Subject: Flush meter socket base with a main-breaker bay, 125 A

We supply electrical fittings to house builders. They cast a pocket in the concrete front wall, and we need a flush-mounted meter socket base to go in it, with a bay for the main breaker. The pocket is 215 mm wide, 570 mm high and 130 mm deep, and everything must stay inside it, the conduit connection included. One electrician holds the base up while fixing it, so please keep it under 2.5 kg without wires.

The service is 120/240 V, 60 Hz, three-wire, 125 A continuous, with 10 kA available fault current. It comes from above in 2 inch NPT conduit. The house conduit (2 inch) and the earth-rod conduit (3/4 inch) leave below; some sites need other ways out. Terminals must take 6 AWG to 1/0 AWG for line and neutral, and 14 to 6 AWG for at least two earth wires.

The meter is a four-blade socket type to ANSI C12.7: upright blades 19 x 2.4 mm, 73 mm apart, in rows 76 mm apart, on a round base about 177 mm across. It should go in by hand with less than 300 N. The breaker is a two-pole plug-in of 1 inch a pole, 3 inches long, which hooks at its heel and clips onto 2.5 mm stabs.

It lives outdoors in the rain: NEMA 3R with the covers on. The covers are a separate order, but the base must hold them and take the utility's seal. Keep bare live metal 12.7 mm from the case and 19 mm from the other pole. With the meter out, no finger should touch metal that is still live.

We expect 20,000 a year. This is a mid-priced product: builders compare prices, but utilities reject flimsy sockets.

We have our own sheet-metal, press and machine shops, with the usual outside suppliers for mouldings, castings, forgings, extrusions, rubber, springs, plating, painting and catalogue hardware.

# The design

**What the brief comes down to**

Three load cases settle most sizes: 125 A all day, a meter pushed in by hand, and an electrician tightening terminal screws. I specify 5.6 N·m for the large ones. I keep full copper sections below 3.5 A/mm².

**Fitting meter and breaker into one pocket**

1. *Breaker below the meter.* Side by side, the 177 mm meter base and the 51 mm breaker need 228 mm, and the pocket has 215. Stacked, they fit a box 184 mm wide and 481 mm high. Supply enters at the top, passes the meter, then the breaker, and leaves below.

2. *A bare aluminium box, 1.5 mm thick.* The unfolded body is about 387 x 481 mm, so it weighs 0.75 kg. In steel only 1 mm thick it would weigh 1.46 kg and take the whole base from 2.08 to about 2.8 kg, over the limit.

3. *A folded U with separate ends.* Drawing a box 104 mm deep in one piece needs a large press and tool. A U needs two bends, and a cap and a bottom close it with rivets. The cap laps outside, so rain runs off. The bottom's corners stay open as drains. Two embossed bosses hold the back 4 mm off the wall, clear of nuts and rivet heads.

**Gripping a blade without a tall spring**

4. *Folded-over jaws.* Each jaw is one strip of 1.1 mm phosphor bronze, 20 mm wide. Its legs rise, roll inward and come down as leaves. That gives each side about 35 mm of spring in a jaw 25 mm high. On the same seat, straight leaves of that length would stand about 10 mm beyond the front of the box.

5. *Grip.* The leaves rest 0.6 mm apart, so a 2.4 mm blade opens each by 0.9 mm. I estimate 105 N a leaf at about 365 MPa, still to be tested. With 6° ramps and a friction angle of 10°, the push is 8 x 105 N x tan 16° = 240 N. I design the mounting for 250 N in and 190 N out.

**Keeping 125 A joints tight on a plastic block**

6. *Clamp metal on metal.* If the jaw's screw squeezed plastic, creep would slacken the joint. A steel bush 4.25 mm long passes through the block's 4 mm deck. Screw, conical washer, bush, terminal, jaw and nut plate form one metal stack, and the block is only caught under the bush's head. The price is 0.25 mm of float.

7. *Phenolic block on a steel bridge.* The block's rear face stands 56.5 mm off the back. Moulded legs that long would be brittle. A 3 mm galvanised bridge carries the block on one central screw, and a channel in the block stops it turning.

**Getting from the jaws back to the breaker**

8. *Strap and bar.* The load jaws sit 78 mm from the outer back and the stabs only 15.5 to 35.5 mm. A single copper piece would need bends about two crossed axes. I split it into a 4 mm L-shaped strap and a 2.5 mm bar that steps back. The two bars are mirror images from the same blank. The stab carries 125 A / (20 x 2.5 mm²) = 2.5 A/mm².

9. *A shelf that guides the stabs.* The aluminium barrier between the bays has a wide window. A 2 mm polycarbonate sheet over it has two slots that keep the stabs in line with the breaker's hooks.

10. *Neutral on the left, unswitched.* A 17 x 3 mm copper strap runs through a notch in the barrier, with a lug at each end and the ground bar between. All supply wires therefore stay in the upper bay. One screw bonds strap to case, and the notch stops the strap turning.

**Letting the conduits in**

11. *Cast hub on foam.* The hub has a straight 2 inch thread in which the tapered conduit wedges, and a 52.5 mm throat with a 3 mm round for the wires. Its 2 mm feet touch the cap, bond it and squeeze a 3 mm gasket by a third.

12. *Outlets.* The bottom has open 2 inch and 3/4 inch holes. Ring knockouts in the back, sides and bottom serve other sites.

**Making 20,000 a year**

- Body: pierced, lanced and embossed from coil, then folded. Inside radius equals thickness.
- Cap and bottom: one die each, then flanged on the brake.
- Barrier, hasp, bridge and bracket: progressive dies. Threads come from collars or clinch nuts, as 1.5 mm of sheet holds only two M4 threads.
- Jaws, straps and neutral strap: progressive dies, then tinned. Bars: blanked, bent and tinned.
- Lugs and ground bar: sawn from extruded aluminium, drilled, tapped and tinned; the line lugs' tangs are milled.
- Nut plates: sawn brass. Bushes: cold headed.
- Hub: die cast, then bored and threaded. It needs draft.
- Block: compression moulded, cored from behind. Guards: injection moulded.
- Insulator, liner and gasket: steel-rule dies.
- Bought: screws, washers, rivets and clinch nuts.

**Assembly**

1. Press the clinch nuts into body and cap. Rivet the hasp to the bottom, then bottom and cap to the body.
2. Slide the insulator under the barrier's clips and rivet in the barrier.
3. Build the neutral on the bench, slide it up through the notch and screw it on, with bridge, liner and bracket.
4. Build the socket on the bench: lugs, straps, jaws, bushes, bars, guards.
5. Lower its stabs through the insulator and screw the block to the bridge.
6. Fit gasket and hub.
7. On site, screw the box to the wall, fit the conduit, and wire with the supply off.

**Check against the brief**

- Pocket: met. 192 mm wide over the cap, 512 mm high with hub, 117 mm deep from bosses to cap lip, in 215 x 570 x 130 mm.
- Mass: met, 2.08 kg of the 2.5 kg allowed.
- 125 A: the neutral strap is tightest between its terminals, 125 / (12.5 x 3) = 3.3 A/mm² beside a screw hole. The jaws heat more for their volume: 125 / (2 x 20 x 1.1) = 2.8 A/mm², in bronze with 35% of copper's conductivity. Temperature rise is to be tested.
- 10 kA: to be tested.
- Live metal to case: met within the base, 14 mm at the stabs and still 13 mm when they take up their play, against 12.7 mm. The gap to the covers must be worked out from their drawings before release, as the line lugs' screws end only 6.5 mm behind the box's front edge.
- Pole to pole: met, 22.9 mm between stabs and 22.2 mm at worst, against 19 mm.
- Meter: jaw positions met, 73 mm apart in rows 76 mm apart, and the 177 mm base fits the 181 mm between the sides. Push under 300 N is calculated and to be tested.
- Breaker: 25.4 mm stab pitch met. Hooking and clipping are to be tried with the breaker.
- Conduits: supply and both lower outlets provided; the wedge of the supply thread is to be tried.
- Wires: met. Large bores are 10.5 mm for a 9.5 mm conductor, and their screws close to 2.2 mm. Three earth ways of 6.5 mm close to 1 mm.
- Finger safety: missed. Red guards shroud the upper jaws, but their mouths, 7.5 mm wide, still let the tip of a test finger touch the jaws, and the line lugs above them stay bare and live. Before release the guards need narrower mouths, and the lugs and the upper jaws' equally live screw heads behind the block need insulating covers, to keep a test finger off all live metal with the meter out. Two things have to be worked out first: how narrow a mouth the meter's blades still find, by trial with meters, and how a cover lets in a 1/0 AWG wire and comes off for its screw, with only 0.7 mm between guard and lug. The model still has the 7.5 mm mouths and lacks these covers.
- NEMA 3R, cover fit and seal: to be tested with the covers.
- Price: not costed.

Trade-offs I accept: there is no bypass, so pulling the meter cuts off the house. The base has no arc chute, so the breaker must be opened first. Removing the block means cutting the supply and drawing the line wires out of their lugs. One hazard stays open: fresh mortar attacks bare aluminium. The buyer has yet to say whether the pocket will have cured and the gap round the box can stay free of mortar; if not, the box needs a protective coating.

design.py (build123d, millimetres) builds the pieces and their assembly, and ends with product, the parts list, where each made piece names the folder of its shop programs. Its other words: bodies: what moves as one, the first standing still; joins: how the copies of a body hold; joints: a tree, each at 0 in the pose drawn; stops: copies that meet at the end of a range; order: each copy with the way it comes from, and how far; show: about six seconds of the product at work; stands: false if it is held, hung or bolted down; mounted: what a wall, door or bench holds; comes_out: pulls right out; beside: lies by the product; prop: only held or worked on; limbs: a latch, tab or flap that bends as part of its piece; yearly: how many are made in a year; spec: the ratings, loads, sizes and flows of such a product; tools: tool points with their payload; harnesses: wires and cables with their ends, holds and runs, cut to length. Part 1 of 2:

FILE: design.py
"""Four-jaw meter socket base with a main-breaker bay, 125 A, 120/240 V, wired and with its covers off."""
from math import atan, cos, degrees, hypot, radians, sin, tan

from build123d import *

# Heights count from the bottom of the box, depths from its back toward the front.

# Box
WIDTH, HEIGHT, DEPTH = 184, 481, 104
SHEET = 1.5  # also the inside radius of its bends
BEND = 2 * SHEET
INSIDE = WIDTH / 2 - SHEET
NOTCH_HIGH, NOTCH_DEEP = 17, 6  # where the two covers lap
BOSS_D, BOSS_H, BOSS_HOLE, BOSS_HEIGHTS = 21, 4, 7, (56, 442)
EARTH_HOLE, EARTH_AT = 6.5, (-65, 55)
TRADE = {"1/2": 22.2, "3/4": 28.2, "1": 34.9, "1-1/4": 44, "1-1/2": 50.4, "2": 62.7}  # NEMA 250 conduit openings
BACK_RINGS, BACK_RINGS_AT = ("1-1/2", "1-1/4", "1", "3/4"), (54, 55)
SIDE_RINGS, SIDE_RINGS_DEPTH, SIDE_RINGS_HEIGHT = ("2", "1-1/2", "1-1/4", "1"), 45, 60
BOTTOM_RINGS = ("3/4", "1/2")
RING_STEP = 1  # the most that a knockout's ring stands out of the sheet; the rest of its edge stays wedged in it
TIE_W, TIE_STEP = 3, 1
RIVET, RIVET_HOLE = 3, 3.3  # the play takes up the scatter of the bends
CLEAR = {4: 4.5, 5: 5.5}
COLLAR_H = 1.5  # tapped collars
CLINCH, CLINCH_SHANK = {4: (5.94, 7.8, 3), 5: (7.52, 9.4, 3.8)}, 1.38  # clinch nuts for aluminium: hole, body, height
CLINCH_BITE = 0.1
CORNER = 1.5
FLANGE, FLANGE_RIVET = 16, 9
BOTTOM_HEIGHT, BOTTOM_RIVET_X, BOTTOM_RIVET_DEPTHS = 2, 67, (22, 86)
MAIN_DEPTH, BRANCH_X, BRANCH_DEPTH = 42, 64, 33
COVER_X, COVER_DEPTH = 80, 92  # the cover screws go up through the lid's lower flange into the front corners, clear of all conduits

# Cap and hub
CAP_GAP = 2.5  # takes the sides of the meter cover
CAP_HALF, CAP_DEPTH, CAP_LIP, CAP_SKIRT = WIDTH / 2 + CAP_GAP + SHEET, 113, 16, 19
CAP_TOP = HEIGHT + BEND
CAP_RIVET_XS, CAP_RIVET_DEPTH, CAP_RIVET_DROP, DIMPLE_D = (-66, 0, 66), 65, 11, 7
HUB_DEPTH, HUB_FLANGE, HUB_FLANGE_T, HUB_CORNER = 52, (82, 98), 5, 8
HUB_D, HUB_H, HUB_DRAFT, HUB_MOUTH = 69, 26, 1.5, 61
# 2-11.5 NPSC: straight, but at the pitch diameter of 58.3 on which a conduit's NPT end wedges 11 deep
HUB_THREAD, HUB_MINOR, HUB_PITCH = 60, 57.15, 25.4 / 11.5
THROAT, THROAT_H, THROAT_RADII = 52.5, 4, (3, 0.8)  # the conduit's stop, with the conduit's bore, rounded for the wires
RELIEF_D, RELIEF_W = 60.5, 4
HUB_SCREWS = [(x, y) for x in (-30, 30) for y in (-37, 37)]
GASKET_T, STOP_D, STOP_H = 3, 11, 2  # the hub's feet bond it to the cap and squeeze the foam by a third
HUB_FOOT = CAP_TOP + STOP_H

# Barrier
BARRIER_HEIGHT, BARRIER_PLAY, BARRIER_SIDE, BARRIER_FRONT, BARRIER_NOSE = 199, 0.5, 85, 100, 128
TAB, TAB_X, TAB_DEPTH, TAB_RELIEF = 20, 51, 30, 2
LOOP_L, LOOP_W, LOOP_H, LOOP_DEPTH = 14, 5, 2.5, 95.5  # set in from the edge
LIVE_GAP, BARRIER_WINDOW = 14, 58  # bare live metal to the case, and the depth of the stabs' window
INSULATOR_W, INSULATOR_T, INSULATOR_PLAY, SLOT_W, AIR_SLOT_L = 70, 2, 0.3, 3.2, 36
INSULATOR_BACK = SHEET + INSULATOR_PLAY
CLIP_W, CLIP_L, CLIP_H, CLIP_X, CLIP_DEPTH = 16, 8, 3.7, 39, 50  # lanced over the insulator's edges

# Hasp
HASP_T, HASP_W, HASP_FRONT, HASP_FOOT, HASP_H, HASP_LIP = 2, 27, 111, 29, 20, 13
HASP_SLOT_L, HASP_SLOT_W, HASP_LIP_SLOT_W, HASP_WEB = 21, 3.5, 2, 2.5
HASP_RIVET_X, HASP_RIVET_DEPTH, SEAL_HOLE, SEAL_HOLE_H = 8.5, 94, 3, 10.5
HASP_DEPTH = HASP_FRONT - HASP_FOOT  # the main conduit's 2 inch locknut, up to 78 across, turns behind it

# Jaws: ANSI C12.7 socket for upright blades of 19 x 2.4
SOCKET_HEIGHT, JAW_X, JAW_Y = 319, 73 / 2, 76 / 2
JAW_W, JAW_L, JAW_H, JAW_T, JAW_R = 15, 20, 25, 1.1, 2.2
JAW_GAP, LEAF_LEAN = 0.6, 6
LAND, TAIL, TAIL_FLARE = 4.5, 2.5, 20  # each leaf lies flat on the blade with 105 N, and its cut end turns away
JAW_HOLE, NUT, CATCH_HOLE, CATCH_DEEP = 5.2, (9, JAW_L, 7), 4.5, 1.5
GUARD, GUARD_H, GUARD_WALL, GUARD_END, GUARD_R, GUARD_DRAFT = (21.4, 24.6), 22.8, 1.4, 2, 2.2, 0.5
MOUTH_W, WINDOW = 7.5, (12.6, 2.4)
HORN_H, HORN_FLARE = 2.5, 1.4
TONGUE_W, TONGUE_L, SLIT_W = 8, 15, 1.8
BARB_W, BARB_H, BARB_CATCH, BARB_RAMP = 3, 2.1, 0.5, 1.6

# Block, from its rear face
BLOCK_BACK, DECK, DECK_T, BLOCK_WALL, DRAFT = 58, 16, 4, 3.5, 1
BLOCK_W, BLOCK_L, RIB_OUT, RIB_TOP = 94, 100, 2.5, 24
RIB_T, RIB_L, RIB_FIRST, RIB_PITCH, RIBS = 2.4, 19, 9, 4.4, 5
EAR, EAR_Y, EAR_PITCH = (6, 7), 37.5, 16
CHEEK = (5, 20)
PLINTH, PLINTH_TOP, PLINTH_R, WELL_D, WELL_FLOOR = (51, 48), 29, 4, 29, 10
WELL_STEP = 2.5
POCKET_W, POCKET_WALL, POCKET_OUT = 23, 4.5, 2.5
SPARE_HOLE, SPARE_SEAT, SPARE_SEAT_H = 4.5, 9, 1.5
BRIDGE_W, BRIDGE_L, BRIDGE_SCREW = 24, 137, 59
BRIDGE_T, BRIDGE_SPAN, KEY_DEEP, LEDGE, PLAY = 3, 62, 5, 3, 0.2
BRIDGE_H = BLOCK_BACK + KEY_DEEP - SHEET
BUSH_D, BUSH_L, BUSH_HEAD, BUSH_HEAD_T = 9, DECK_T + 0.25, 13, 2.5

# Lugs, for 6 AWG to 1/0 AWG
LUG_W, LUG_L, LUG_H, LUG_Y = 15, 15, 20, 20.5
LUG_BORE, LUG_SCREW, SET_L, SET_PITCH = 10.5, 10, 12, 1
LUG_MM2 = 53.5  # the largest wire
LUG_SEAT, GROUND_SEAT, GROUND_TIP = 2.2, 1, 1.5  # from a bore's floor to the point of a seated screw, and of a ground screw as it stands
TANG_T = 4
JAW_BASE = BLOCK_BACK + DECK + TANG_T
WASHERS = {4: (4.3, 9, 1), 5: (5.3, 11, 1.2), "seal": (5.7, 10, 1)}  # DIN 6796 pressed flat, and a bonded seal

# Load straps and bus bars
STRAP_T, STRAP_W, STRAP_PAD_W, STRAP_DROP = TANG_T, 12, 24, 18
STRAP_SEAT = (15.2, 19)  # under the jaw, keyed between the block's ears and cheek
BAR_T, BAR_W, BAR_FRONT, BAR_END_X, BAR_BEND_X = 2.5, 22, 68, 45, 22.5
BAR_TOP = SOCKET_HEIGHT - JAW_Y - STRAP_DROP
BAR_KNEE, BAR_SHOULDER, BAR_SLOPE, STAB_END = 243, 225, 21, 184
BAR_SCREW_DEPTHS = [BAR_FRONT - BAR_W / 2 + d for d in (-5.25, 5.25)]
STAB_X, STAB_W = 25.4 / 2, 20  # two-pole plug-in breaker, 1 inch a pole and 3 inches long
STAB_BACK = SHEET + LIVE_GAP

# Breaker bracket, from its screws
BRACKET_HEIGHT, BRACKET_W, BRACKET_UP, BRACKET_DOWN = 149, 53, 14, 38
STEP_FROM, STEP_TO, STEP_H = 8, 12.5, 10
HOOK_W, HOOK_L, HOOK_ROOT, HOOK_RISE = 13, 10, 31, 50
LINER, LINER_T, LINER_DROP = (57, 59), 0.5, 12.5

# Neutral, from its bonding screw
NEUTRAL_X, BOND_HEIGHT, NEUTRAL_W, NEUTRAL_T = -75, 222, 17, 3
PAD, PAD_R, PAD_H, PAD_Y = (9, 70), 3, 4.5, -22  # holds the strap off the back, over the heads of the terminals' screws
NEUTRAL_NOTCH = 38  # with its bonding screw out, the whole neutral is drawn down through the barrier
NEUTRAL_LUG, NEUTRAL_LUG_H, NEUTRAL_LUG_YS = 16, 24, (28, -102)
FLOOR, PEG_D, PEG_H, PEG_OFF, PEG_HOLE, PEG_HOLE_DEEP = 8.3, 3, 1.2, 4.8, 3.2, 2  # pegs stop the lugs turning
GROUND, GROUND_Y, GROUND_PITCH, GROUND_BORE, GROUND_SCREW = (9, 30, 20), -78, 9, 6.5, 6
NEUTRAL_BACK = SHEET + PAD_H
NEUTRAL_TOP = NEUTRAL_BACK + NEUTRAL_T
GROUND_YS = [-GROUND_PITCH, 0, GROUND_PITCH]
GROUND_FIXING, GROUND_PEG = GROUND_PITCH / 2, -GROUND_PITCH  # a blind thread between two ways, and a peg
PEGS = [(s * PEG_OFF, y + s * PEG_OFF) for s in (1, -1) for y in NEUTRAL_LUG_YS] + [(0, GROUND_Y + GROUND_PEG)]

# Service wires: 1 AWG stranded copper, XHHW-2, for the full rating
WIRE, AMPS = "AWG1 XLPE 600 V", 125
CORE_D, CORE_L = 7.5, 17  # a stripped end, its strands squeezed together by the set screw
LINE_BARE, NEUTRAL_BARE = 1.5, 0.5  # from a lug to its wire's insulation
# Net: colour, lug, free length from the hub's mouth, and x, depth and height of each bend from the throat down
SERVICE = {"L1": ("black", "Line lug-1", 132, [(-18, 59, 487), (-35, 75, 448), (-JAW_X, 81, 415)]),
           "L2": ("black", "Line lug-2", 131, [(19, 56, 488), (27, 70, 450), (33, 80, 415)]),
           "N": ("white", "Neutral lug-1", 276, [(-15, 47, 488), (-61, 28, 431), (-71, 25, 414), (-77, 23, 397), (-80, 22, 380),
                                                 (-80, 21, 355), (NEUTRAL_X, 21, 305)])}

# Screws
PAN_HEADS = {4: (8, 3.1), 5: (9.5, 3.7), 6.3: (12, 5.2)}
BUTTON_HEADS = {4: (7.6, 2.2, 2.5), 5: (9.5, 2.75, 3)}
SET_SCREWS = {6: (4, 1, 2), 10: (7, 1.6, 3)}  # ISO 4766: point, width and depth of the slot
COVER_SCREW_L, COVER_SCREWS = 40, ((-76, 62, 12), (-55, 55, 16))

SIDES = (-1, 1)
UP = (Align.CENTER, Align.CENTER, Align.MIN)
DOWN = (Align.CENTER, Align.CENTER, Align.MAX)
FROM_ROOT = (Align.CENTER, Align.MIN, Align.CENTER)


def front(x, height, depth=0):
    """A place in the box, with y up and z toward the front."""
    return Location((x, -depth, height), (90, 0, 0))


def rear(x, height, depth=0):
    """A place on the back, with z toward the wall."""
    return Location((x, -depth, height), (-90, 0, 0))


def flank(x, height, depth):
    """A place on a side, with z outward."""
    return Location((x, -depth, height), (-90, 90 if x > 0 else -90, 0))


FLIP = Rot(180, 0, 0)
CAP_RIVETS = [rear(x, CAP_TOP - CAP_RIVET_DROP, -SHEET) for x in CAP_RIVET_XS]
CAP_RIVETS += [flank(s * (WIDTH / 2 + SHEET), CAP_TOP - CAP_RIVET_DROP, CAP_RIVET_DEPTH) for s in SIDES]
BOTTOM_RIVETS = [rear(s * BOTTOM_RIVET_X, BOTTOM_HEIGHT + FLANGE_RIVET) for s in SIDES]
BOTTOM_RIVETS += [flank(s * WIDTH / 2, BOTTOM_HEIGHT + FLANGE_RIVET, d) for s in SIDES for d in BOTTOM_RIVET_DEPTHS]
BARRIER_RIVETS = [rear(s * TAB_X, BARRIER_HEIGHT + FLANGE_RIVET) for s in SIDES]
BARRIER_RIVETS += [flank(s * WIDTH / 2, BARRIER_HEIGHT + FLANGE_RIVET, TAB_DEPTH) for s in SIDES]
HASP_RIVETS = [Pos(s * HASP_RIVET_X, -HASP_RIVET_DEPTH, BOTTOM_HEIGHT) * FLIP for s in SIDES]
BOSSES = [rear(0, z) for z in BOSS_HEIGHTS]
BRIDGE_SCREWS = [(0, SOCKET_HEIGHT + s * BRIDGE_SCREW) for s in SIDES]
BRACKET_SCREWS = [(s * STAB_X, BRACKET_HEIGHT) for s in SIDES]
BODY_NUTS = [rear(*at) for at in (*BRIDGE_SCREWS, *BRACKET_SCREWS, (NEUTRAL_X, BOND_HEIGHT, PAD_H))]
NEUTRAL_PAD = front(NEUTRAL_X, BOND_HEIGHT + PAD_Y, SHEET)
BODY_KNOCKOUTS = [(front(*BACK_RINGS_AT, SHEET), BACK_RINGS)]
BODY_KNOCKOUTS += [(flank(s * INSIDE, SIDE_RINGS_HEIGHT, SIDE_RINGS_DEPTH) * FLIP, SIDE_RINGS) for s in SIDES]
BOTTOM_KNOCKOUT = Pos(-BRANCH_X, -BRANCH_DEPTH) * Rot(0, 180, 0)
CLIPS = [Location((s * CLIP_X, -CLIP_DEPTH, SHEET / 2), (0, 0, s * 90)) for s in SIDES]
CAP_DIMPLES = [flank(s * (CAP_HALF - SHEET), -CAP_RIVET_DROP, CAP_RIVET_DEPTH) * FLIP for s in SIDES]
CAP_NUTS = [Pos(x, y - HUB_DEPTH, -SHEET) * FLIP for x, y in HUB_SCREWS]
COVER_COLLARS = [Pos(s * COVER_X, -COVER_DEPTH, SHEET) for s in SIDES]
BRIDGE_COLLAR = Pos(0, 0, BRIDGE_H - BRIDGE_T) * FLIP


# Features of sheet metal. A form stands on the face that it rises from.
def emboss(places, d, h, hole):
    with Locations(*places):
        Cone(d / 2 + h, d / 2, h, align=UP)
        with Locations((0, 0, -SHEET)):
            Cone(d / 2 + h, d / 2, h, align=UP, mode=Mode.SUBTRACT)
        Cylinder(hole / 2, 2 * h, mode=Mode.SUBTRACT)


def tapped_collar(place, thread, t):
    with Locations(place):
        Cylinder((thread + t) / 2, COLLAR_H, align=UP)
        Cylinder(thread / 2, 2 * t, mode=Mode.SUBTRACT)


def clinch_holes(places, thread):
    with Locations(*places):
        Hole(CLINCH[thread][0] / 2, SHEET)


def ring_tilts(rings):
    """Each ring of a knockout from the outside in: its radius, and the angle that it is bent at its tie."""
    tilt = degrees(RING_STEP / TRADE[rings[0]])
    return [(TRADE[ring] / 2, (-1) ** n * tilt) for n, ring in enumerate(rings)]


def knockout(place, rings):
    """A slug and its rings, sheared without a gap and left in the wall. The ties, on -y, widen outward, so that they break from the middle."""
    bent = place
    for r, tilt in ring_tilts(rings):
        bent = bent * Pos(0, -r - SHEET) * Rot(tilt, 0, 0) * Pos(0, r + SHEET)
        with BuildPart() as slug:
            with Locations(place):
                Cylinder(r, 2 * BEND)
            with Locations(bent):
                Box(3 * r, 3 * r, SHEET, align=DOWN, mode=Mode.INTERSECT)
        with Locations(place):
            Cylinder(r, 2 * BEND, mode=Mode.SUBTRACT)
        add(slug)


def rivet_holes(rivets, origin=Pos()):
    with Locations(origin.inverse()), Locations(*rivets):
        Cylinder(RIVET_HOLE / 2, SHEET + HASP_T, align=DOWN, mode=Mode.SUBTRACT)


def strip(path, width, t=SHEET, radius=SHEET, corner=CORNER):
    """A bent strip, its width along x; path is the middle of the metal in y and z."""
    with BuildPart() as bent:
        with BuildSketch(Plane.YZ):
            with BuildLine():
                FilletPolyline(*path, radius=radius + t / 2)
            trace(line_width=t)
        extrude(amount=width / 2, both=True)
        if corner:
            ends = [Vector(s * width / 2, *end) for s in SIDES for end in (path[0], path[-1])]
            fillet([bent.edges().sort_by_distance(end)[0] for end in ends], corner)
    return bent.part


def flange(length, height, ears=0):
    """A wall on the x axis, bent up from a plate that lies toward -y; ears close the corners."""
    with BuildPart() as wall:
        add(strip([(-2 * BEND, SHEET / 2), (-SHEET / 2, SHEET / 2), (-SHEET / 2, 2 * BEND)], length, corner=0))
        with BuildSketch(Plane.XZ) as face:
            with Locations((0, height)):
                Rectangle(length + 2 * ears, height - BEND - SHEET / 2, align=(Align.CENTER, Align.MAX))
            fillet(face.vertices().group_by(Axis.Y)[-1], CORNER)
        extrude(amount=SHEET)
    return wall.part


def make_body():
    x, y = (WIDTH - SHEET) / 2, -SHEET / 2
    with BuildPart() as body:
        with BuildSketch():
            with BuildLine():
                FilletPolyline((-x, -DEPTH), (-x, y), (x, y), (x, -DEPTH), radius=BEND - SHEET / 2)
            trace(line_width=SHEET)
        extrude(amount=HEIGHT, dir=(0, 0, 1))
        with Locations((0, -DEPTH, BARRIER_HEIGHT + SHEET)):
            Box(WIDTH, 2 * NOTCH_DEEP, NOTCH_HIGH, mode=Mode.SUBTRACT)
        with Locations(rear(*EARTH_AT)):
            Hole(EARTH_HOLE / 2, SHEET)
        rivet_holes(CAP_RIVETS + BARRIER_RIVETS + BOTTOM_RIVETS)
        emboss(BOSSES, BOSS_D, BOSS_H, BOSS_HOLE)
        for foot, mode in ((0, Mode.ADD), (-SHEET, Mode.SUBTRACT)):
            with BuildSketch(Plane(NEUTRAL_PAD).offset(foot)):
                RectangleRounded(PAD[0] + 2 * PAD_H, PAD[1] + 2 * PAD_H, PAD_R + PAD_H)
            extrude(amount=PAD_H, taper=45, mode=mode)
        clinch_holes(BODY_NUTS, 4)
        for place, rings in BODY_KNOCKOUTS:
            knockout(place, rings)
    return body.part


def make_cap():
    width, length, middle = 2 * (CAP_HALF - BEND), CAP_DEPTH + SHEET - 2 * BEND, (SHEET - CAP_DEPTH) / 2
    with BuildPart() as cap:
        with Locations((0, middle)):
            Box(width, length, SHEET, align=DOWN)
        with Locations(Pos(0, SHEET) * Rot(0, 180, 0)):
            add(flange(width, CAP_SKIRT, ears=BEND))
        with Locations(Pos(0, -CAP_DEPTH) * FLIP):
            add(flange(width, CAP_LIP, ears=BEND))
        with Locations(*[Location((s * CAP_HALF, middle, 0), (0, 0, s * 90)) * FLIP for s in SIDES]):
            add(flange(length, CAP_SKIRT, ears=SHEET - 2 * PLAY))
        with Locations((0, -HUB_DEPTH)):
            Hole(TRADE["2"] / 2)
        emboss(CAP_DIMPLES, DIMPLE_D, CAP_GAP, RIVET_HOLE)
        rivet_holes(CAP_RIVETS, Pos(0, 0, CAP_TOP))
        clinch_holes(CAP_NUTS, 5)
    return cap.part


def make_bottom():
    width, length = 2 * (INSIDE - BEND), DEPTH - SHEET - BEND
    middle = length / 2 - DEPTH
    with BuildPart() as bottom:
        with Locations((0, middle)):
            Box(width, length, SHEET, align=UP)
        with Locations((0, -SHEET)):
            add(flange(width, FLANGE))  # the open corners drain the box
        with Locations(*[Location((s * INSIDE, middle, 0), (0, 0, -s * 90)) for s in SIDES]):
            add(flange(length, FLANGE))
        with Locations((0, -MAIN_DEPTH)):  # the two outlets in use are punched open instead of knocked out on site
            Hole(TRADE["2"] / 2)
        with Locations((BRANCH_X, -BRANCH_DEPTH)):
            Hole(TRADE["3/4"] / 2)
        knockout(BOTTOM_KNOCKOUT, BOTTOM_RINGS)
        for place in COVER_COLLARS:
            tapped_collar(place, 4, SHEET)
        rivet_holes(BOTTOM_RIVETS + HASP_RIVETS, Pos(0, 0, BOTTOM_HEIGHT))
    return bottom.part


def make_barrier():
    edge = SHEET + BARRIER_PLAY
    tabs = [Pos(s * TAB_X, -SHEET) for s in SIDES] + [Location((s * INSIDE, -TAB_DEPTH, 0), (0, 0, -s * 90)) for s in SIDES]
    with BuildPart() as barrier:
        with BuildSketch() as shelf:
            with Locations((0, -edge)):
                Rectangle(2 * (INSIDE - BARRIER_PLAY), BARRIER_SIDE - edge, align=(Align.CENTER, Align.MAX))
                Rectangle(BARRIER_NOSE, BARRIER_FRONT - edge, align=(Align.CENTER, Align.MAX))
            Rectangle(2 * (STAB_X + LIVE_GAP) + BAR_T, 2 * BARRIER_WINDOW, mode=Mode.SUBTRACT)
            with Locations((NEUTRAL_X, 0)):  # the neutral passes here
                Rectangle(NEUTRAL_W + 2 * BARRIER_PLAY, 2 * NEUTRAL_NOTCH, mode=Mode.SUBTRACT)
            with Locations(*tabs):
                Rectangle(TAB + 2 * TAB_RELIEF, 2 * (BEND + SHEET), mode=Mode.SUBTRACT)
            fillet(shelf.vertices(), SHEET / 2)
        extrude(amount=SHEET)
        with Locations(*tabs):
            add(flange(TAB, FLANGE))
        for foot, mode in ((SHEET, Mode.ADD), (0, Mode.SUBTRACT)):  # the loop stops the insulator
            with BuildSketch(Plane.XZ.offset(LOOP_DEPTH)), Locations((0, foot)):
                Trapezoid(LOOP_L, LOOP_H, 45, align=(Align.CENTER, Align.MIN))
            extrude(amount=LOOP_W / 2, both=True, mode=mode)
        clip = strip([(-SHEET, 0), (0, 0), (CLIP_H, CLIP_H), (CLIP_H + CLIP_L - hypot(CLIP_H, CLIP_H), CLIP_H)], CLIP_W, radius=PLAY, corner=0)
        with Locations(*CLIPS):
            Box(CLIP_W, CLIP_L, SHEET, align=FROM_ROOT, mode=Mode.SUBTRACT)
            add(clip)
        rivet_holes(BARRIER_RIVETS, Pos(0, 0, BARRIER_HEIGHT))
    return barrier.part


def make_insulator():
    """It is shut in by the back and the barrier's clips and loop, and keeps the stabs in line with the breaker's hooks."""
    length = LOOP_DEPTH - LOOP_W / 2 - INSULATOR_PLAY - INSULATOR_BACK
    with BuildPart() as insulator:
        with BuildSketch():
            RectangleRounded(INSULATOR_W, length, CORNER, align=(Align.CENTER, Align.MAX))
            with Locations((0, INSULATOR_BACK - STAB_BACK - STAB_W / 2)):
                Rectangle(SLOT_W, AIR_SLOT_L, mode=Mode.SUBTRACT)  # lengthens the creepage between the poles
                with GridLocations(2 * STAB_X, 0, 2, 1):
                    Rectangle(SLOT_W, STAB_W + 2 * BARRIER_PLAY, mode=Mode.SUBTRACT)
        extrude(amount=INSULATOR_T)
    return insulator.part


def make_hasp():
    mid = HASP_T / 2
    with BuildPart() as hasp:
        add(strip([(-HASP_FOOT, mid), (-mid, mid), (-mid, HASP_H - mid), (-HASP_LIP, HASP_H - mid)], HASP_W, HASP_T, HASP_T))
        for end, z, w in ((HASP_FOOT, 0, HASP_SLOT_W), (HASP_LIP, HASP_H - HASP_T, HASP_LIP_SLOT_W)):
            with BuildSketch(Plane.XY.offset(z)), Locations((0, HASP_WEB + w / 2 - end)):
                SlotOverall(HASP_SLOT_L, w)
            extrude(amount=HASP_T, mode=Mode.SUBTRACT)
        rivet_holes(HASP_RIVETS, Pos(0, -HASP_DEPTH, BOTTOM_HEIGHT + SHEET))
        with Locations(rear(0, SEAL_HOLE_H)):  # for the seal's wire
            Hole(SEAL_HOLE / 2, HASP_T)
    return hasp.part


def make_hub():
    with BuildPart() as hub:
        with BuildSketch():
            RectangleRounded(*HUB_FLANGE, HUB_CORNER)
        extrude(amount=HUB_FLANGE_T, taper=2 * HUB_DRAFT)
        Cone(HUB_D / 2, HUB_D / 2 - HUB_H * tan(radians(HUB_DRAFT)), HUB_H, align=UP)
        fillet(hub.edges().filter_by_position(Axis.Z, HUB_FLANGE_T - PLAY, HUB_FLANGE_T + PLAY), CORNER)
        Hole(THROAT / 2)
        with Locations((0, 0, THROAT_H)):
            Cylinder(RELIEF_D / 2, RELIEF_W, align=UP, mode=Mode.SUBTRACT)
        for z, radius in zip((0, THROAT_H), THROAT_RADII):
            fillet(hub.edges().filter_by(GeomType.CIRCLE).sort_by_distance((0, 0, z))[0], radius)
        with Locations((0, 0, HUB_H)):
            CounterSinkHole(HUB_THREAD / 2, HUB_MOUTH / 2, HUB_H - THROAT_H, 90)
        with Locations(*HUB_SCREWS):
            Cone(STOP_D / 2 - STOP_H / 10, STOP_D / 2, STOP_H, align=DOWN)
            fillet(hub.edges(Select.LAST).group_by(Axis.Z)[-1], 0.5)
            Hole(CLEAR[5] / 2)
    return hub.part


def make_gasket():
    with BuildPart() as gasket:
        with BuildSketch():
            RectangleRounded(*HUB_FLANGE, HUB_CORNER)
            Circle(TRADE["2"] / 2, mode=Mode.SUBTRACT)
            with Locations(*HUB_SCREWS):
                Circle(STOP_D / 2, mode=Mode.SUBTRACT)
        extrude(amount=GASKET_T)
    return gasket.part


def make_bridge():
    end, leg, low, high = BRIDGE_L / 2, (BRIDGE_SPAN - BRIDGE_T) / 2, BRIDGE_T / 2, BRIDGE_H - BRIDGE_T / 2
    with BuildPart() as bridge:
        add(strip([(-end, low), (-leg, low), (-leg, high), (leg, high), (leg, low), (end, low)], BRIDGE_W, BRIDGE_T, BRIDGE_T))
        with GridLocations(0, 2 * BRIDGE_SCREW, 1, 2):
            Hole(CLEAR[4] / 2)
        tapped_collar(BRIDGE_COLLAR, 4, BRIDGE_T)
    return bridge.part


def make_block():
    edge, key = BLOCK_W / 2 + RIB_OUT, BRIDGE_W / 2 + PLAY
    rib_ys = [s * (RIB_FIRST + i * RIB_PITCH) for s in SIDES for i in range(RIBS)]
    spares = [(s * JAW_X, 0) for s in SIDES] + [(0, s * JAW_Y) for s in SIDES]
    deck = Plane.XY.offset(DECK)
    with BuildPart() as block:
        with BuildSketch():
            RectangleRounded(BLOCK_W, BLOCK_L, CORNER + 1)
            with Locations((0, BLOCK_L / 2)):
                Rectangle(POCKET_W + 2 * POCKET_WALL, 2 * POCKET_OUT)
        extrude(amount=DECK, taper=DRAFT)
        fillet(block.edges().group_by(Axis.Z)[-1], CORNER)
        with BuildSketch(), Locations(*[(s * (edge - RIB_L / 2), y) for s in SIDES for y in rib_ys]):  # creepage ribs
            RectangleRounded(RIB_L, RIB_T, 1)
        extrude(amount=RIB_TOP, taper=DRAFT)
        fillet(block.edges().group_by(Axis.Z)[-1], 0.5)
        with BuildSketch(), GridLocations(2 * JAW_X + JAW_W + EAR[0], 2 * EAR_Y, 2, 2), GridLocations(0, EAR_PITCH, 1, 2):
            RectangleRounded(*EAR, 1)  # ears and cheeks take the torque of the lug screws
        extrude(amount=RIB_TOP, taper=DRAFT)
        with BuildSketch(deck):  # walls of the spare pockets, and the cheeks
            with GridLocations(POCKET_W + POCKET_WALL, 0, 2, 1):
                RectangleRounded(POCKET_WALL, BLOCK_L - 3 * CORNER, 1)
            with GridLocations(2 * JAW_X - JAW_W - CHEEK[0] - 2 * PLAY, 2 * EAR_Y, 2, 2):
                RectangleRounded(*CHEEK, 1)
        extrude(amount=RIB_TOP - DECK, taper=DRAFT)
        with BuildSketch(deck):
            RectangleRounded(*PLINTH, PLINTH_R)
        extrude(amount=PLINTH_TOP - DECK, taper=DRAFT)
        for r, deep in ((WELL_D / 2, WELL_STEP), (WELL_D / 2 - WELL_STEP, PLINTH_TOP - WELL_FLOOR)):
            with BuildSketch(Plane.XY.offset(PLINTH_TOP)):
                Circle(r)
            extrude(amount=-deep, taper=2 * DRAFT, mode=Mode.SUBTRACT)
        fillet(block.edges().group_by(Axis.Z)[-1], CORNER)
        for (w, l), top in (((BLOCK_W, BLOCK_L), DECK), (PLINTH, PLINTH_TOP)):  # cored out beside two spines
            with BuildSketch():
                Rectangle(w - 2 * BLOCK_WALL, l - 2 * BLOCK_WALL)
                Rectangle(2 * key, WELL_D + 2 * LEDGE, mode=Mode.SUBTRACT)
                with GridLocations(2 * key + POCKET_WALL - LEDGE, 0, 2, 1):
                    Rectangle(POCKET_WALL + LEDGE, BLOCK_L, mode=Mode.SUBTRACT)
            extrude(amount=top - DECK_T, taper=DRAFT, mode=Mode.SUBTRACT)
        with BuildSketch():  # the channel keys the block on the bridge
            Rectangle(2 * key, 2 * BLOCK_L)
        extrude(amount=KEY_DEEP, taper=DRAFT, mode=Mode.SUBTRACT)
        Hole(CLEAR[4] / 2)
        with GridLocations(2 * JAW_X, 2 * JAW_Y, 2, 2):
            Hole(BUSH_D / 2 + PLAY)
        with Locations(deck), Locations(*spares):
            CounterBoreHole(SPARE_HOLE / 2, SPARE_SEAT / 2, SPARE_SEAT_H)
    return block.part


def make_jaw():
    leg, land, lean, flare = (JAW_W - JAW_T) / 2, (JAW_GAP + JAW_T) / 2, radians(LEAF_LEAN), radians(TAIL_FLARE)
    reach = (JAW_R + JAW_T / 2) / tan(lean / 2)  # from a lip's roll to where leg and leaf would meet
    apex = JAW_H - JAW_R - JAW_T + reach
    top = apex - (leg - land) / tan(lean)
    half = [(leg, JAW_T / 2), (leg, apex), (land, top), (land, top - LAND), (land + TAIL * sin(flare), top - LAND - TAIL * cos(flare))]
    with BuildPart() as jaw:
        add(strip([(-y, z) for y, z in half[::-1]] + half, JAW_L, JAW_T, JAW_R, JAW_T), rotation=(0, 0, 90))
        Hole(JAW_HOLE / 2, JAW_T)
    return jaw.part


def make_nut_plate():
    _, length, height = NUT
    with BuildPart() as plate:
        Box(*NUT, align=UP)
        Hole(5 / 2)
        with Locations(front(0, height / 2, length / 2), rear(0, height / 2, -length / 2)):  # for the guard's barbs
            Hole(CATCH_HOLE / 2, CATCH_DEEP)
    return plate.part


def make_jaw_bush():
    """Longer than the block's deck is thick: the jaw's screw clamps metal on metal, and the head only keeps the jaw on the block."""
    with BuildPart() as bush:
        Cylinder(BUSH_HEAD / 2, BUSH_HEAD_T, align=DOWN)
        Cylinder(BUSH_D / 2, BUSH_HEAD_T + BUSH_L, align=DOWN)
        Hole(CLEAR[5] / 2)
    return bush.part


def make_guard():
    room, horn, crest = GUARD_H - GUARD_WALL, WINDOW[0] / 2, GUARD_H + HORN_H
    inner = GUARD[0] - 2 * GUARD_WALL, GUARD[1] - 2 * GUARD_END
    wall = inner[1] / 2 - room * tan(radians(GUARD_DRAFT))
    rim, catch, tip = inner[1] / 2, BARB_H, JAW_L / 2 - BARB_CATCH
    with BuildPart() as guard:
        with BuildSketch():
            RectangleRounded(*GUARD, GUARD_R)
        extrude(amount=GUARD_H, taper=GUARD_DRAFT)
        fillet(guard.edges().group_by(Axis.Z)[-1], 1)
        with BuildPart():  # a rounded horn on each end wall
            with BuildSketch(Plane.XZ):
                with BuildLine():
                    Polyline((-horn, GUARD_H), (-horn, room), (horn, room), (horn, GUARD_H))
                    ThreePointArc((-horn, GUARD_H), (0, crest), (horn, GUARD_H))
                make_face()
            extrude(amount=GUARD[1], both=True)
            with BuildSketch():
                Rectangle(*GUARD)
            extrude(amount=2 * GUARD_H, taper=GUARD_DRAFT, mode=Mode.INTERSECT)
            Box(GUARD[0], 2 * wall, 2 * GUARD_H, align=UP, mode=Mode.SUBTRACT)
        with BuildSketch():
            RectangleRounded(*inner, GUARD_R - GUARD_WALL)
        extrude(amount=room, taper=GUARD_DRAFT, mode=Mode.SUBTRACT)
        with BuildSketch(Plane.XY.offset(room)):
            Rectangle(MOUTH_W, 2 * wall)
            with GridLocations(0, 2 * wall - WINDOW[1], 1, 2):
                Rectangle(*WINDOW)
        extrude(amount=GUARD_WALL, mode=Mode.SUBTRACT)
        with BuildSketch(Plane.YZ):  # the horns' sloping faces lead a blade into the mouth
            Polygon((wall, room), (wall + HORN_FLARE, crest + PLAY), (wall, crest + PLAY), align=None)
            mirror(about=Plane.YZ)
        extrude(amount=horn, both=True, mode=Mode.SUBTRACT)
        with BuildSketch(Plane.XZ), GridLocations(TONGUE_W + SLIT_W, 0, 2, 1):  # slits free a tongue in each end wall
            Trapezoid(SLIT_W, TONGUE_L, 90 - DRAFT, align=(Align.CENTER, Align.MIN))
        extrude(amount=GUARD[1], both=True, mode=Mode.SUBTRACT)
        with BuildSketch(Plane.YZ):  # barbs on the tongues snap into the nut plate and leave the leaves free
            Polygon((rim, 0), (rim, catch), (tip, catch), (tip, BARB_RAMP), align=None)
            mirror(about=Plane.YZ)
        extrude(amount=BARB_W / 2, both=True)
        with BuildSketch(Plane.YZ):  # over each barb the wall is drafted toward the mouth
            Polygon((tip, catch), (rim, catch), (2 * rim - wall, GUARD_H), (tip, GUARD_H), align=None)
            mirror(about=Plane.YZ)
        extrude(amount=BARB_W / 2, both=True, mode=Mode.SUBTRACT)
    return guard.part


def make_line_lug():
    heel, back, toe = LUG_Y + LUG_L / 2, LUG_Y - LUG_L / 2, -JAW_L / 2
    axis = TANG_T + LUG_BORE / 2
    with BuildPart() as lug:
        with BuildSketch(Plane.YZ):
            Polygon((toe, 0), (heel, 0), (heel, LUG_H), (back, LUG_H), (back, TANG_T), (toe, TANG_T), align=None)
        extrude(amount=LUG_W / 2, both=True)
        Hole(CLEAR[5] / 2)
        with Locations((0, LUG_Y, axis)):
            Cylinder(LUG_BORE / 2, LUG_L, rotation=(90, 0, 0), mode=Mode.SUBTRACT)
            Cylinder(LUG_SCREW / 2, LUG_H, align=UP, mode=Mode.SUBTRACT)
    return lug.part


def make_load_strap():
    y = STRAP_T / 2 - STRAP_DROP
    pad = BAR_FRONT - BAR_W / 2 - JAW_BASE
    with BuildPart() as strap:
        add(strip([(JAW_L / 2, -STRAP_T / 2), (y, -STRAP_T / 2), (y, pad)], STRAP_W, STRAP_T, STRAP_T))
        with BuildSketch(Plane.XZ.offset(-y)), Locations((0, pad)):
            RectangleRounded(STRAP_PAD_W, BAR_W, CORNER)
        extrude(amount=STRAP_T / 2, both=True)
        with BuildSketch(), Locations((0, JAW_L / 2)):
            RectangleRounded(*STRAP_SEAT, CORNER, align=(Align.CENTER, Align.MAX))
        extrude(amount=-STRAP_T)
        Hole(CLEAR[5] / 2)
        with Locations(*[front(0, d - JAW_BASE, STRAP_DROP) for d in BAR_SCREW_DEPTHS]):
            Hole(4 / 2, STRAP_T)
    return strap.part


def make_right_bar():
    top, back, stab_front = BAR_TOP - BAR_T / 2, BAR_FRONT - BAR_W, STAB_BACK + STAB_W
    crook = BAR_KNEE - 2 * BAR_T
    with BuildPart() as bar:
        with BuildSketch():
            with BuildLine():
                FilletPolyline((BAR_END_X, top), (BAR_BEND_X, top), (STAB_X, BAR_KNEE), (STAB_X, STAB_END), radius=1.5 * BAR_T)
            trace(line_width=BAR_T)
        extrude(amount=BAR_FRONT, dir=(0, 0, 1))
        with BuildSketch(Plane.YZ) as side:  # the bar steps back to the breaker's clips
            Polygon((BAR_TOP, back), (BAR_TOP, BAR_FRONT), (BAR_SHOULDER, BAR_FRONT), (BAR_SHOULDER - BAR_SLOPE, stab_front),
                    (STAB_END, stab_front), (STAB_END, STAB_BACK), (crook - BAR_SLOPE, STAB_BACK), (crook, back), align=None)
            fillet(side.vertices().sort_by(Axis.X)[:-2], BAR_T)
        extrude(amount=BAR_END_X, mode=Mode.INTERSECT)
        with Locations(*[Location((JAW_X, top, d), (90, 0, 0)) for d in BAR_SCREW_DEPTHS]):
            Hole(CLEAR[4] / 2, BAR_T)
    return bar.part


def make_left_bar():
    return mirror(make_right_bar(), Plane.YZ)


def make_bracket():
    low, high = SHEET / 2, STEP_H + SHEET / 2
    with BuildPart() as bracket:
        add(strip([(BRACKET_UP, low), (-STEP_FROM, low), (-STEP_TO, high), (-BRACKET_DOWN, high)], BRACKET_W, corner=BEND))
        with Locations(*[(s * STAB_X, -HOOK_ROOT, high) for s in SIDES]):  # hooks for the breaker's heel
            Box(HOOK_W, HOOK_L, SHEET, align=FROM_ROOT, mode=Mode.SUBTRACT)
            Box(HOOK_W, HOOK_L, SHEET, rotation=(HOOK_RISE, 0, 0), align=FROM_ROOT)
            Cylinder(SHEET / 2, HOOK_W, rotation=(0, 90, 0))
        with GridLocations(2 * STAB_X, 0, 2, 1):
            Hole(CLEAR[4] / 2)
    return bracket.part


def make_liner():
    with BuildPart() as liner:
        with BuildSketch():
            with Locations((0, -LINER_DROP)):
                Rectangle(*LINER)
            with GridLocations(2 * STAB_X, 0, 2, 1):
                Circle(CLEAR[4] / 2, mode=Mode.SUBTRACT)
        extrude(amount=LINER_T)
    return liner.part


def make_neutral_strap():
    top, end = NEUTRAL_LUG_YS
    with BuildPart() as strap:
        with BuildSketch(), Locations((0, (top + end) / 2)):
            RectangleRounded(NEUTRAL_W, top - end + NEUTRAL_W, CORNER)
        extrude(amount=NEUTRAL_T)
        with Locations((0, 0), (0, GROUND_Y + GROUND_FIXING)):
            Hole(CLEAR[4] / 2)
        with Locations((0, top), (0, end)):
            Hole(CLEAR[5] / 2)
        with Locations(*PEGS):
            Cylinder(PEG_D / 2, NEUTRAL_T + PEG_H, align=UP)
            Cylinder(PEG_D / 2, PEG_H, align=UP, mode=Mode.SUBTRACT)
    return strap.part


def make_neutral_lug():
    with BuildPart() as lug:
        Box(NEUTRAL_LUG, NEUTRAL_LUG, NEUTRAL_LUG_H, align=UP)
        with Locations((0, 0, FLOOR + LUG_BORE / 2)):
            Cylinder(LUG_BORE / 2, NEUTRAL_LUG, rotation=(90, 0, 0), mode=Mode.SUBTRACT)
            Cylinder(LUG_SCREW / 2, NEUTRAL_LUG_H, align=UP, mode=Mode.SUBTRACT)
            Cylinder(5 / 2, NEUTRAL_LUG_H, align=DOWN, mode=Mode.SUBTRACT)
        with Locations((PEG_OFF, PEG_OFF), (-PEG_OFF, -PEG_OFF)):
            Hole(PEG_HOLE / 2, PEG_HOLE_DEEP)
    return lug.part


def make_ground_bar():
    width, _, height = GROUND
    axis = FLOOR + GROUND_BORE / 2
    with BuildPart() as bar:
        Box(*GROUND, align=UP)
        with Locations(*[(0, y, axis) for y in GROUND_YS]):
            Cylinder(GROUND_BORE / 2, width, rotation=(0, 90, 0), mode=Mode.SUBTRACT)
            Cylinder(GROUND_SCREW / 2, height, align=UP, mode=Mode.SUBTRACT)
        with Locations((0, GROUND_FIXING)):
            Hole(4 / 2, FLOOR - 1)
        with Locations((0, GROUND_PEG)):
            Hole(PEG_HOLE / 2, PEG_HOLE_DEEP)
    return bar.part


# Bought parts
def make_pan_screw(d, length):
    head_d, head_h = PAN_HEADS[d]
    with BuildPart() as screw:
        Cylinder(head_d / 2, head_h, align=UP)
        fillet(screw.edges().sort_by(Axis.Z)[-1], 0.55 * head_h)
        Cylinder(d / 2, length, align=DOWN)
        with BuildSketch(Plane.XZ, Plane.YZ), Locations((0, head_h)):
            Trapezoid(d, head_h / 2, 55, rotation=180, align=(Align.CENTER, Align.MIN))
        extrude(amount=d / 9, both=True, mode=Mode.SUBTRACT)
    return screw.part


def make_button_screw(d, length):
    head_d, head_h, key = BUTTON_HEADS[d]
    with BuildPart() as screw:
        Cylinder(head_d / 2, head_h, align=UP)
        fillet(screw.edges().sort_by(Axis.Z)[-1], 0.85 * head_h)
        Cylinder(d / 2, length, align=DOWN)
        with BuildSketch(Plane.XY.offset(head_h)):
            RegularPolygon(key / 2, 6, major_radius=False)
        extrude(amount=-0.6 * head_h, mode=Mode.SUBTRACT)
    return screw.part


def make_set_screw(d):
    point, slot_w, slot_deep = SET_SCREWS[d]
    with BuildPart() as screw:
        Cylinder(d / 2, SET_L, align=UP)
        chamfer(screw.edges().sort_by(Axis.Z)[0], (d - point) / 2)
        chamfer(screw.edges().sort_by(Axis.Z)[-1], 0.6 * SET_PITCH)
        with Locations((0, 0, SET_L)):
            Box(d, slot_w, slot_deep, rotation=(0, 0, 45), align=DOWN, mode=Mode.SUBTRACT)
    return screw.part


def make_clinch_nut(thread):
    hole, d, height = CLINCH[thread]
    with BuildPart() as nut:
        Cylinder(d / 2, height, align=UP)
        Cylinder((hole + CLINCH_BITE) / 2, CLINCH_SHANK, align=DOWN)
        Hole(thread / 2)
    return nut.part


def make_washer(size):
    bore, d, t = WASHERS[size]
    with BuildPart() as washer:
        Cylinder(d / 2, t, align=UP)
        Hole(bore / 2)
    return washer.part


def make_rivet(grip):
    head_r, head_h = 2.6, 1.8
    with BuildPart() as rivet:
        with BuildSketch(Plane.XZ):
            with BuildLine():
                Polyline((0, head_h), (0, -grip / 2), (RIVET / 2, -grip / 2), (RIVET / 2, 0), (head_r, 0))
                TangentArc((0, head_h), (head_r, 0), tangent=(1, 0))
            make_face()
        revolve()
        mirror(about=Plane.XY.offset(-grip / 2))
    return rivet.part


def make_wire_end():
    """The bare copper of a service wire, from where its insulation ends."""
    with BuildPart() as core:
        with BuildSketch(Plane.XZ):
            Circle(CORE_D / 2)
        extrude(amount=CORE_L)
    return core.part

# Places
LINE_JAWS = [front(s * JAW_X, SOCKET_HEIGHT + JAW_Y, JAW_BASE) for s in SIDES]
LOAD_JAWS = [front(s * JAW_X, SOCKET_HEIGHT - JAW_Y, JAW_BASE) for s in SIDES]
JAWS = LINE_JAWS + LOAD_JAWS
JAW_SEATS = [jaw * Pos(0, 0, -TANG_T - BUSH_L - BUSH_HEAD_T) * FLIP for jaw in JAWS]
TERMINAL_SEATS = [rear(NEUTRAL_X, BOND_HEIGHT + y, NEUTRAL_BACK) for y in NEUTRAL_LUG_YS]
GROUND_BAR_SEAT = rear(NEUTRAL_X, BOND_HEIGHT + GROUND_Y + GROUND_FIXING, NEUTRAL_BACK)
BAR_SEATS = [Pos(s * JAW_X, -d, BAR_TOP - BAR_T) * FLIP for s in SIDES for d in BAR_SCREW_DEPTHS]
HUB_SEATS = [Pos(x, y - HUB_DEPTH, HUB_FOOT + HUB_FLANGE_T) for x, y in HUB_SCREWS]
BRIDGE_SEATS = [front(*at, SHEET + BRIDGE_T) for at in BRIDGE_SCREWS]
BRACKET_SEATS = [front(*at, 2 * SHEET + LINER_T) for at in BRACKET_SCREWS]
BOND_SEAT, BLOCK_SEAT = front(NEUTRAL_X, BOND_HEIGHT, NEUTRAL_TOP), front(0, SOCKET_HEIGHT, BLOCK_BACK + WELL_FLOOR)
ON_WASHER = {size: Pos(0, 0, t) for size, (_, _, t) in WASHERS.items()}
WIRE_BEDS = [jaw * Pos(0, LUG_Y) for jaw in LINE_JAWS] + [BOND_SEAT * Pos(0, y, FLOOR) for y in NEUTRAL_LUG_YS]
WIRE_ENDS = [bed * Pos(0, LUG_L / 2 + LINE_BARE, CORE_D / 2) for bed in WIRE_BEDS[:2]]
WIRE_ENDS += [WIRE_BEDS[2] * Pos(0, NEUTRAL_LUG / 2 + NEUTRAL_BARE, CORE_D / 2)]
LUG_SCREWS = [bed * Pos(0, 0, CORE_D) for bed in WIRE_BEDS]
GROUND_SCREWS = [BOND_SEAT * Pos(0, GROUND_Y + y, FLOOR + GROUND_TIP) for y in GROUND_YS]
LYING = Pos(0, 0, BOTTOM_HEIGHT + SHEET + PAN_HEADS[4][0] / 2) * Rot(90 - degrees(atan((PAN_HEADS[4][0] - 4) / 2 / COVER_SCREW_L)), 0, 0)

if __name__ == "__main__":
    jaw, nut_plate, guard, line_lug, load_strap = make_jaw(), make_nut_plate(), make_guard(), make_line_lug(), make_load_strap()
    neutral_lug, rivet, wire_end = make_neutral_lug(), make_rivet(2 * SHEET), make_wire_end()
    fixing_screw = make_pan_screw(4, 8)
    assembly = Compound(children=[
        Location() * make_body(),  # Body-1
        Pos(0, 0, CAP_TOP) * make_cap(),  # Cap-1
        Pos(0, 0, BOTTOM_HEIGHT) * make_bottom(),  # Bottom-1
        Pos(0, 0, BARRIER_HEIGHT) * make_barrier(),  # Barrier-1
        Pos(0, -INSULATOR_BACK, BARRIER_HEIGHT + SHEET) * make_insulator(),  # Insulator-1
        Pos(0, -HASP_DEPTH, BOTTOM_HEIGHT + SHEET) * make_hasp(),  # Hasp-1
        Pos(0, -HUB_DEPTH, CAP_TOP) * make_gasket(),  # Gasket-1
        Pos(0, -HUB_DEPTH, HUB_FOOT) * make_hub(),  # Hub-1
        front(0, SOCKET_HEIGHT, SHEET) * make_bridge(),  # Bridge-1
        front(0, SOCKET_HEIGHT, BLOCK_BACK) * make_block(),  # Block-1
        *[place * jaw for place in JAWS],  # Jaw
        *[place * Pos(0, 0, JAW_T) * nut_plate for place in JAWS],  # Nut plate
        *[place * make_jaw_bush() for place in JAW_SEATS],  # Jaw bush
        *[place * Pos(0, 0, BLOCK_BACK + RIB_TOP - JAW_BASE) * guard for place in LINE_JAWS],  # Guard
        *[place * Pos(0, 0, -TANG_T) * line_lug for place in LINE_JAWS],  # Line lug
        *[place * load_strap for place in LOAD_JAWS],  # Load strap
        front(0, 0) * make_left_bar(),  # Left bar-1
        front(0, 0) * make_right_bar(),  # Right bar-1
        front(0, BRACKET_HEIGHT, SHEET) * make_liner(),  # Liner-1
        front(0, BRACKET_HEIGHT, SHEET + LINER_T) * make_bracket(),  # Bracket-1
        front(NEUTRAL_X, BOND_HEIGHT, NEUTRAL_BACK) * make_neutral_strap(),  # Neutral strap-1
        *[BOND_SEAT * Pos(0, y) * neutral_lug for y in NEUTRAL_LUG_YS],  # Neutral lug
        BOND_SEAT * Pos(0, GROUND_Y) * make_ground_bar(),  # Ground bar-1
        *[place * rivet for place in CAP_RIVETS],  # Cap rivet
        *[place * rivet for place in BARRIER_RIVETS],  # Barrier rivet
        *[place * rivet for place in BOTTOM_RIVETS],  # Bottom rivet
        *[place * make_rivet(SHEET + HASP_T) for place in HASP_RIVETS],  # Hasp rivet
        *[place * make_clinch_nut(4) for place in BODY_NUTS],  # Body nut
        *[Pos(0, 0, CAP_TOP) * place * make_clinch_nut(5) for place in CAP_NUTS],  # Cap nut
        *[place * make_washer("seal") for place in HUB_SEATS],  # Hub seal
        *[place * ON_WASHER["seal"] * make_pan_screw(5, 14) for place in HUB_SEATS],  # Hub screw
        *[place * make_washer(4) for place in (BOND_SEAT, *BRIDGE_SEATS, *BRACKET_SEATS, BLOCK_SEAT)],  # Fixing washer
        BOND_SEAT * ON_WASHER[4] * make_pan_screw(4, 10),  # Bonding screw-1
        *[place * ON_WASHER[4] * fixing_screw for place in BRIDGE_SEATS],  # Bridge screw
        *[place * ON_WASHER[4] * fixing_screw for place in BRACKET_SEATS],  # Bracket screw
        BLOCK_SEAT * ON_WASHER[4] * make_pan_screw(4, 10),  # Block screw-1
        *[place * make_washer(5) for place in JAW_SEATS],  # Jaw washer
        *[place * ON_WASHER[5] * make_pan_screw(5, 20) for place in JAW_SEATS],  # Jaw screw
        *[place * make_washer(4) for place in BAR_SEATS],  # Bar washer
        *[place * ON_WASHER[4] * fixing_screw for place in BAR_SEATS],  # Bar screw
        *[place * make_washer(5) for place in TERMINAL_SEATS],  # Terminal washer
        *[place * ON_WASHER[5] * make_button_screw(5, 12) for place in TERMINAL_SEATS],  # Terminal screw
        GROUND_BAR_SEAT * make_washer(4),  # Ground bar washer-1
        GROUND_BAR_SEAT * ON_WASHER[4] * make_button_screw(4, 10),  # Ground bar screw-1
        *[place * make_set_screw(LUG_SCREW) for place in LUG_SCREWS],  # Lug screw
        *[place * make_set_screw(GROUND_SCREW) for place in GROUND_SCREWS],  # Ground screw
        *[front(0, z, SHEET - BOSS_H) * make_pan_screw(6.3, 32) for z in BOSS_HEIGHTS],  # Wall screw
        *[Pos(x, -d) * Rot(0, 0, a) * LYING * make_pan_screw(4, COVER_SCREW_L) for x, d, a in COVER_SCREWS],  # Cover screw
        *[place * wire_end for place in WIRE_ENDS],  # Wire end
    ])


def made(name, material, finish, **more):
    return {name: {"folder": name.lower().replace(" ", "_"), "material": material, "finish": finish, **more}}


def set_screw(d):
    thread = {"male": True, "d": d, "pitch": SET_PITCH, "from": [0, 0, 0], "to": [0, 0, SET_L]}
    return {"bought": f"slotted set screw M{d}x{SET_PITCH} x {SET_L}, flat point", "material": "steel", "finish": "zinc steel", "threads": [thread]}


def clinch_nut(d):
    thread = {"male": False, "d": d, "pitch": {4: 0.7, 5: 0.8}[d], "from": [0, 0, -CLINCH_SHANK], "to": [0, 0, CLINCH[d][2]]}
    return {"bought": f"self-clinching nut M{d} for aluminium sheet", "material": "aluminium", "finish": "aluminium", "threads": [thread]}


def copies(name, count):
    return [f"{name}-{i + 1}" for i in range(count)]


def put(name, count, way, travel=130):
    return {"put": copies(name, count), "from": way, "travel": travel}


def riveted(name, places):
    """Each rivet goes in along its own axis."""
    return [{"put": [copy], "from": tuple(at.z_axis.direction), "travel": 20} for copy, at in zip(copies(name, len(places)), places)]


def service_wire(i, net, colour, lug, length, bends):
    """Fixed wiring: the building's conduit guards it down to the hub's rounded throat, and its lug's set screw holds it."""
    points, core = [(x, -depth, height) for x, depth, height in bends], f"Wire end-{i + 1}"
    return {"name": f"Service {net}", "after": core,
            "ends": {"supply": {"by": "open", "at": (*points[0][:2], HUB_FOOT + HUB_H), "out": BELOW},
                     "lug": {"on": lug, "drawn": core, "by": "screw", "at": tuple(WIRE_ENDS[i].position), "out": ABOVE,
                             "amps": AMPS, "mm2": LUG_MM2}},
            "runs": [{"via": ["supply", length, *points, "lug"], "dressed": True}],
            "wires": [[net, "supply.1", "lug.1", f"{WIRE} {colour}", AMPS]]}


FRONT, BEHIND, ABOVE, BELOW = (0, -1, 0), (0, 1, 0), (0, 0, 1), (0, 0, -1)
ALUMINIUM, EXTRUDED, STEEL, COPPER = "aluminium 5052-H32", "aluminium 6061-T6", "galvanised steel DX51D", "copper ETP"
TURN = 360 / SET_PITCH
LUG_OPEN, LUG_OUT = TURN * (LUG_BORE - CORE_D), TURN * (LUG_H - TANG_T - CORE_D)
GROUND_RANGE = [TURN * (GROUND_SEAT - GROUND_TIP), TURN * (GROUND[2] - FLOOR - GROUND_TIP)]
# Each set screw runs from its wire, or from its seat in the empty bore, until it leaves its thread
CLAMPS = {f"lug {i + 1}": (f"Lug screw-{i + 1}", at, [0 if i < len(WIRE_ENDS) else TURN * (LUG_SEAT - CORE_D), LUG_OUT])
          for i, at in enumerate(LUG_SCREWS)}
CLAMPS |= {f"ground {i + 1}": (f"Ground screw-{i + 1}", at, GROUND_RANGE) for i, at in enumerate(GROUND_SCREWS)}
LEAVES = {f"jaw {i + 1} {side}": (i, s) for i in range(4) for side, s in zip(("left", "right"), SIDES)}
LEAF_ROOT, SPREAD = JAW_R + JAW_T, 3.2

product = {
    "name": "Meter socket base with main-breaker bay",
    "yearly": 20000,
    "pieces": {
        **made("Body", ALUMINIUM, "aluminium"),
        **made("Cap", ALUMINIUM, "aluminium"),
        **made("Bottom", ALUMINIUM, "aluminium"),
        **made("Barrier", ALUMINIUM, "aluminium"),
        **made("Insulator", "PC V0", "#7d6a5c plastic"),
        **made("Hasp", STEEL, "zinc steel"),
        **made("Gasket", "foam", "black rubber"),  # closed-cell EPDM sponge
        **made("Hub", "aluminium A380", "aluminium"),
        **made("Bridge", STEEL, "zinc steel"),
        **made("Block", "bakelite", "black plastic"),
        **made("Jaw", "phosphor bronze", "tin"),  # the low-tin contact grade C50715, hard, with 35% of copper's conductivity
        **made("Nut plate", "brass C360", "tin"),
        **made("Jaw bush", "cold-heading steel C10C", "zinc steel"),
        **made("Guard", "PC V0", "#d81e3c plastic"),
        **made("Line lug", EXTRUDED, "tin"),
        **made("Load strap", COPPER, "tin"),
        **made("Left bar", COPPER, "tin"),
        **made("Right bar", COPPER, "tin"),
        **made("Liner", "PP V0", "black plastic"),
        **made("Bracket", STEEL, "zinc steel"),
        **made("Neutral strap", COPPER, "tin"),
        **made("Neutral lug", EXTRUDED, "tin"),
        **made("Ground bar", EXTRUDED, "tin"),
        **{f"{piece} rivet": {"bought": "RIVET 3x3", "material": "aluminium", "finish": "aluminium"} for piece in ("Cap", "Barrier", "Bottom")},
        "Hasp rivet": {"bought": "RIVET 3x3.5", "material": "aluminium", "finish": "aluminium"},
        "Body nut": clinch_nut(4),
        "Cap nut": clinch_nut(5),
        **{f"{piece} screw": {"bought": "ISO7045 M4x8"} for piece in ("Bridge", "Bracket", "Bar")},
        **{f"{piece} screw": {"bought": "ISO7045 M4x10"} for piece in ("Block", "Bonding")},
        "Hub screw": {"bought": "ISO7045 M5x14", "material": "stainless steel 304", "finish": "stainless steel"},
        "Hub seal": {"bought": "bonded sealing washer M5, EPDM lip", "material": "stainless steel 304", "finish": "stainless steel"},
        "Jaw screw": {"bought": "ISO7045 M5x20"},
        "Terminal screw": {"bought": "ISO7380 M5x12", "finish": "zinc steel"},
        "Ground bar screw": {"bought": "ISO7380 M4x10", "finish": "zinc steel"},
        "Cover screw": {"bought": f"ISO7045 M4x{COVER_SCREW_L}"},
        "Wall screw": {"bought": "TAPPING 6.3x32"},  # into plugs in the concrete
        **{f"{piece} washer": {"bought": f"conical washer DIN6796 M{d}", "material": "spring steel", "finish": "zinc steel"}
           for piece, d in (("Jaw", 5), ("Terminal", 5), ("Ground bar", 4), ("Bar", 4), ("Fixing", 4))},
        "Lug screw": set_screw(LUG_SCREW),
        "Ground screw": set_screw(GROUND_SCREW),
        "Wire end": {"bought": "1 AWG copper service wire, stripped end", "material": "copper", "finish": "copper", "prop": True},
    },
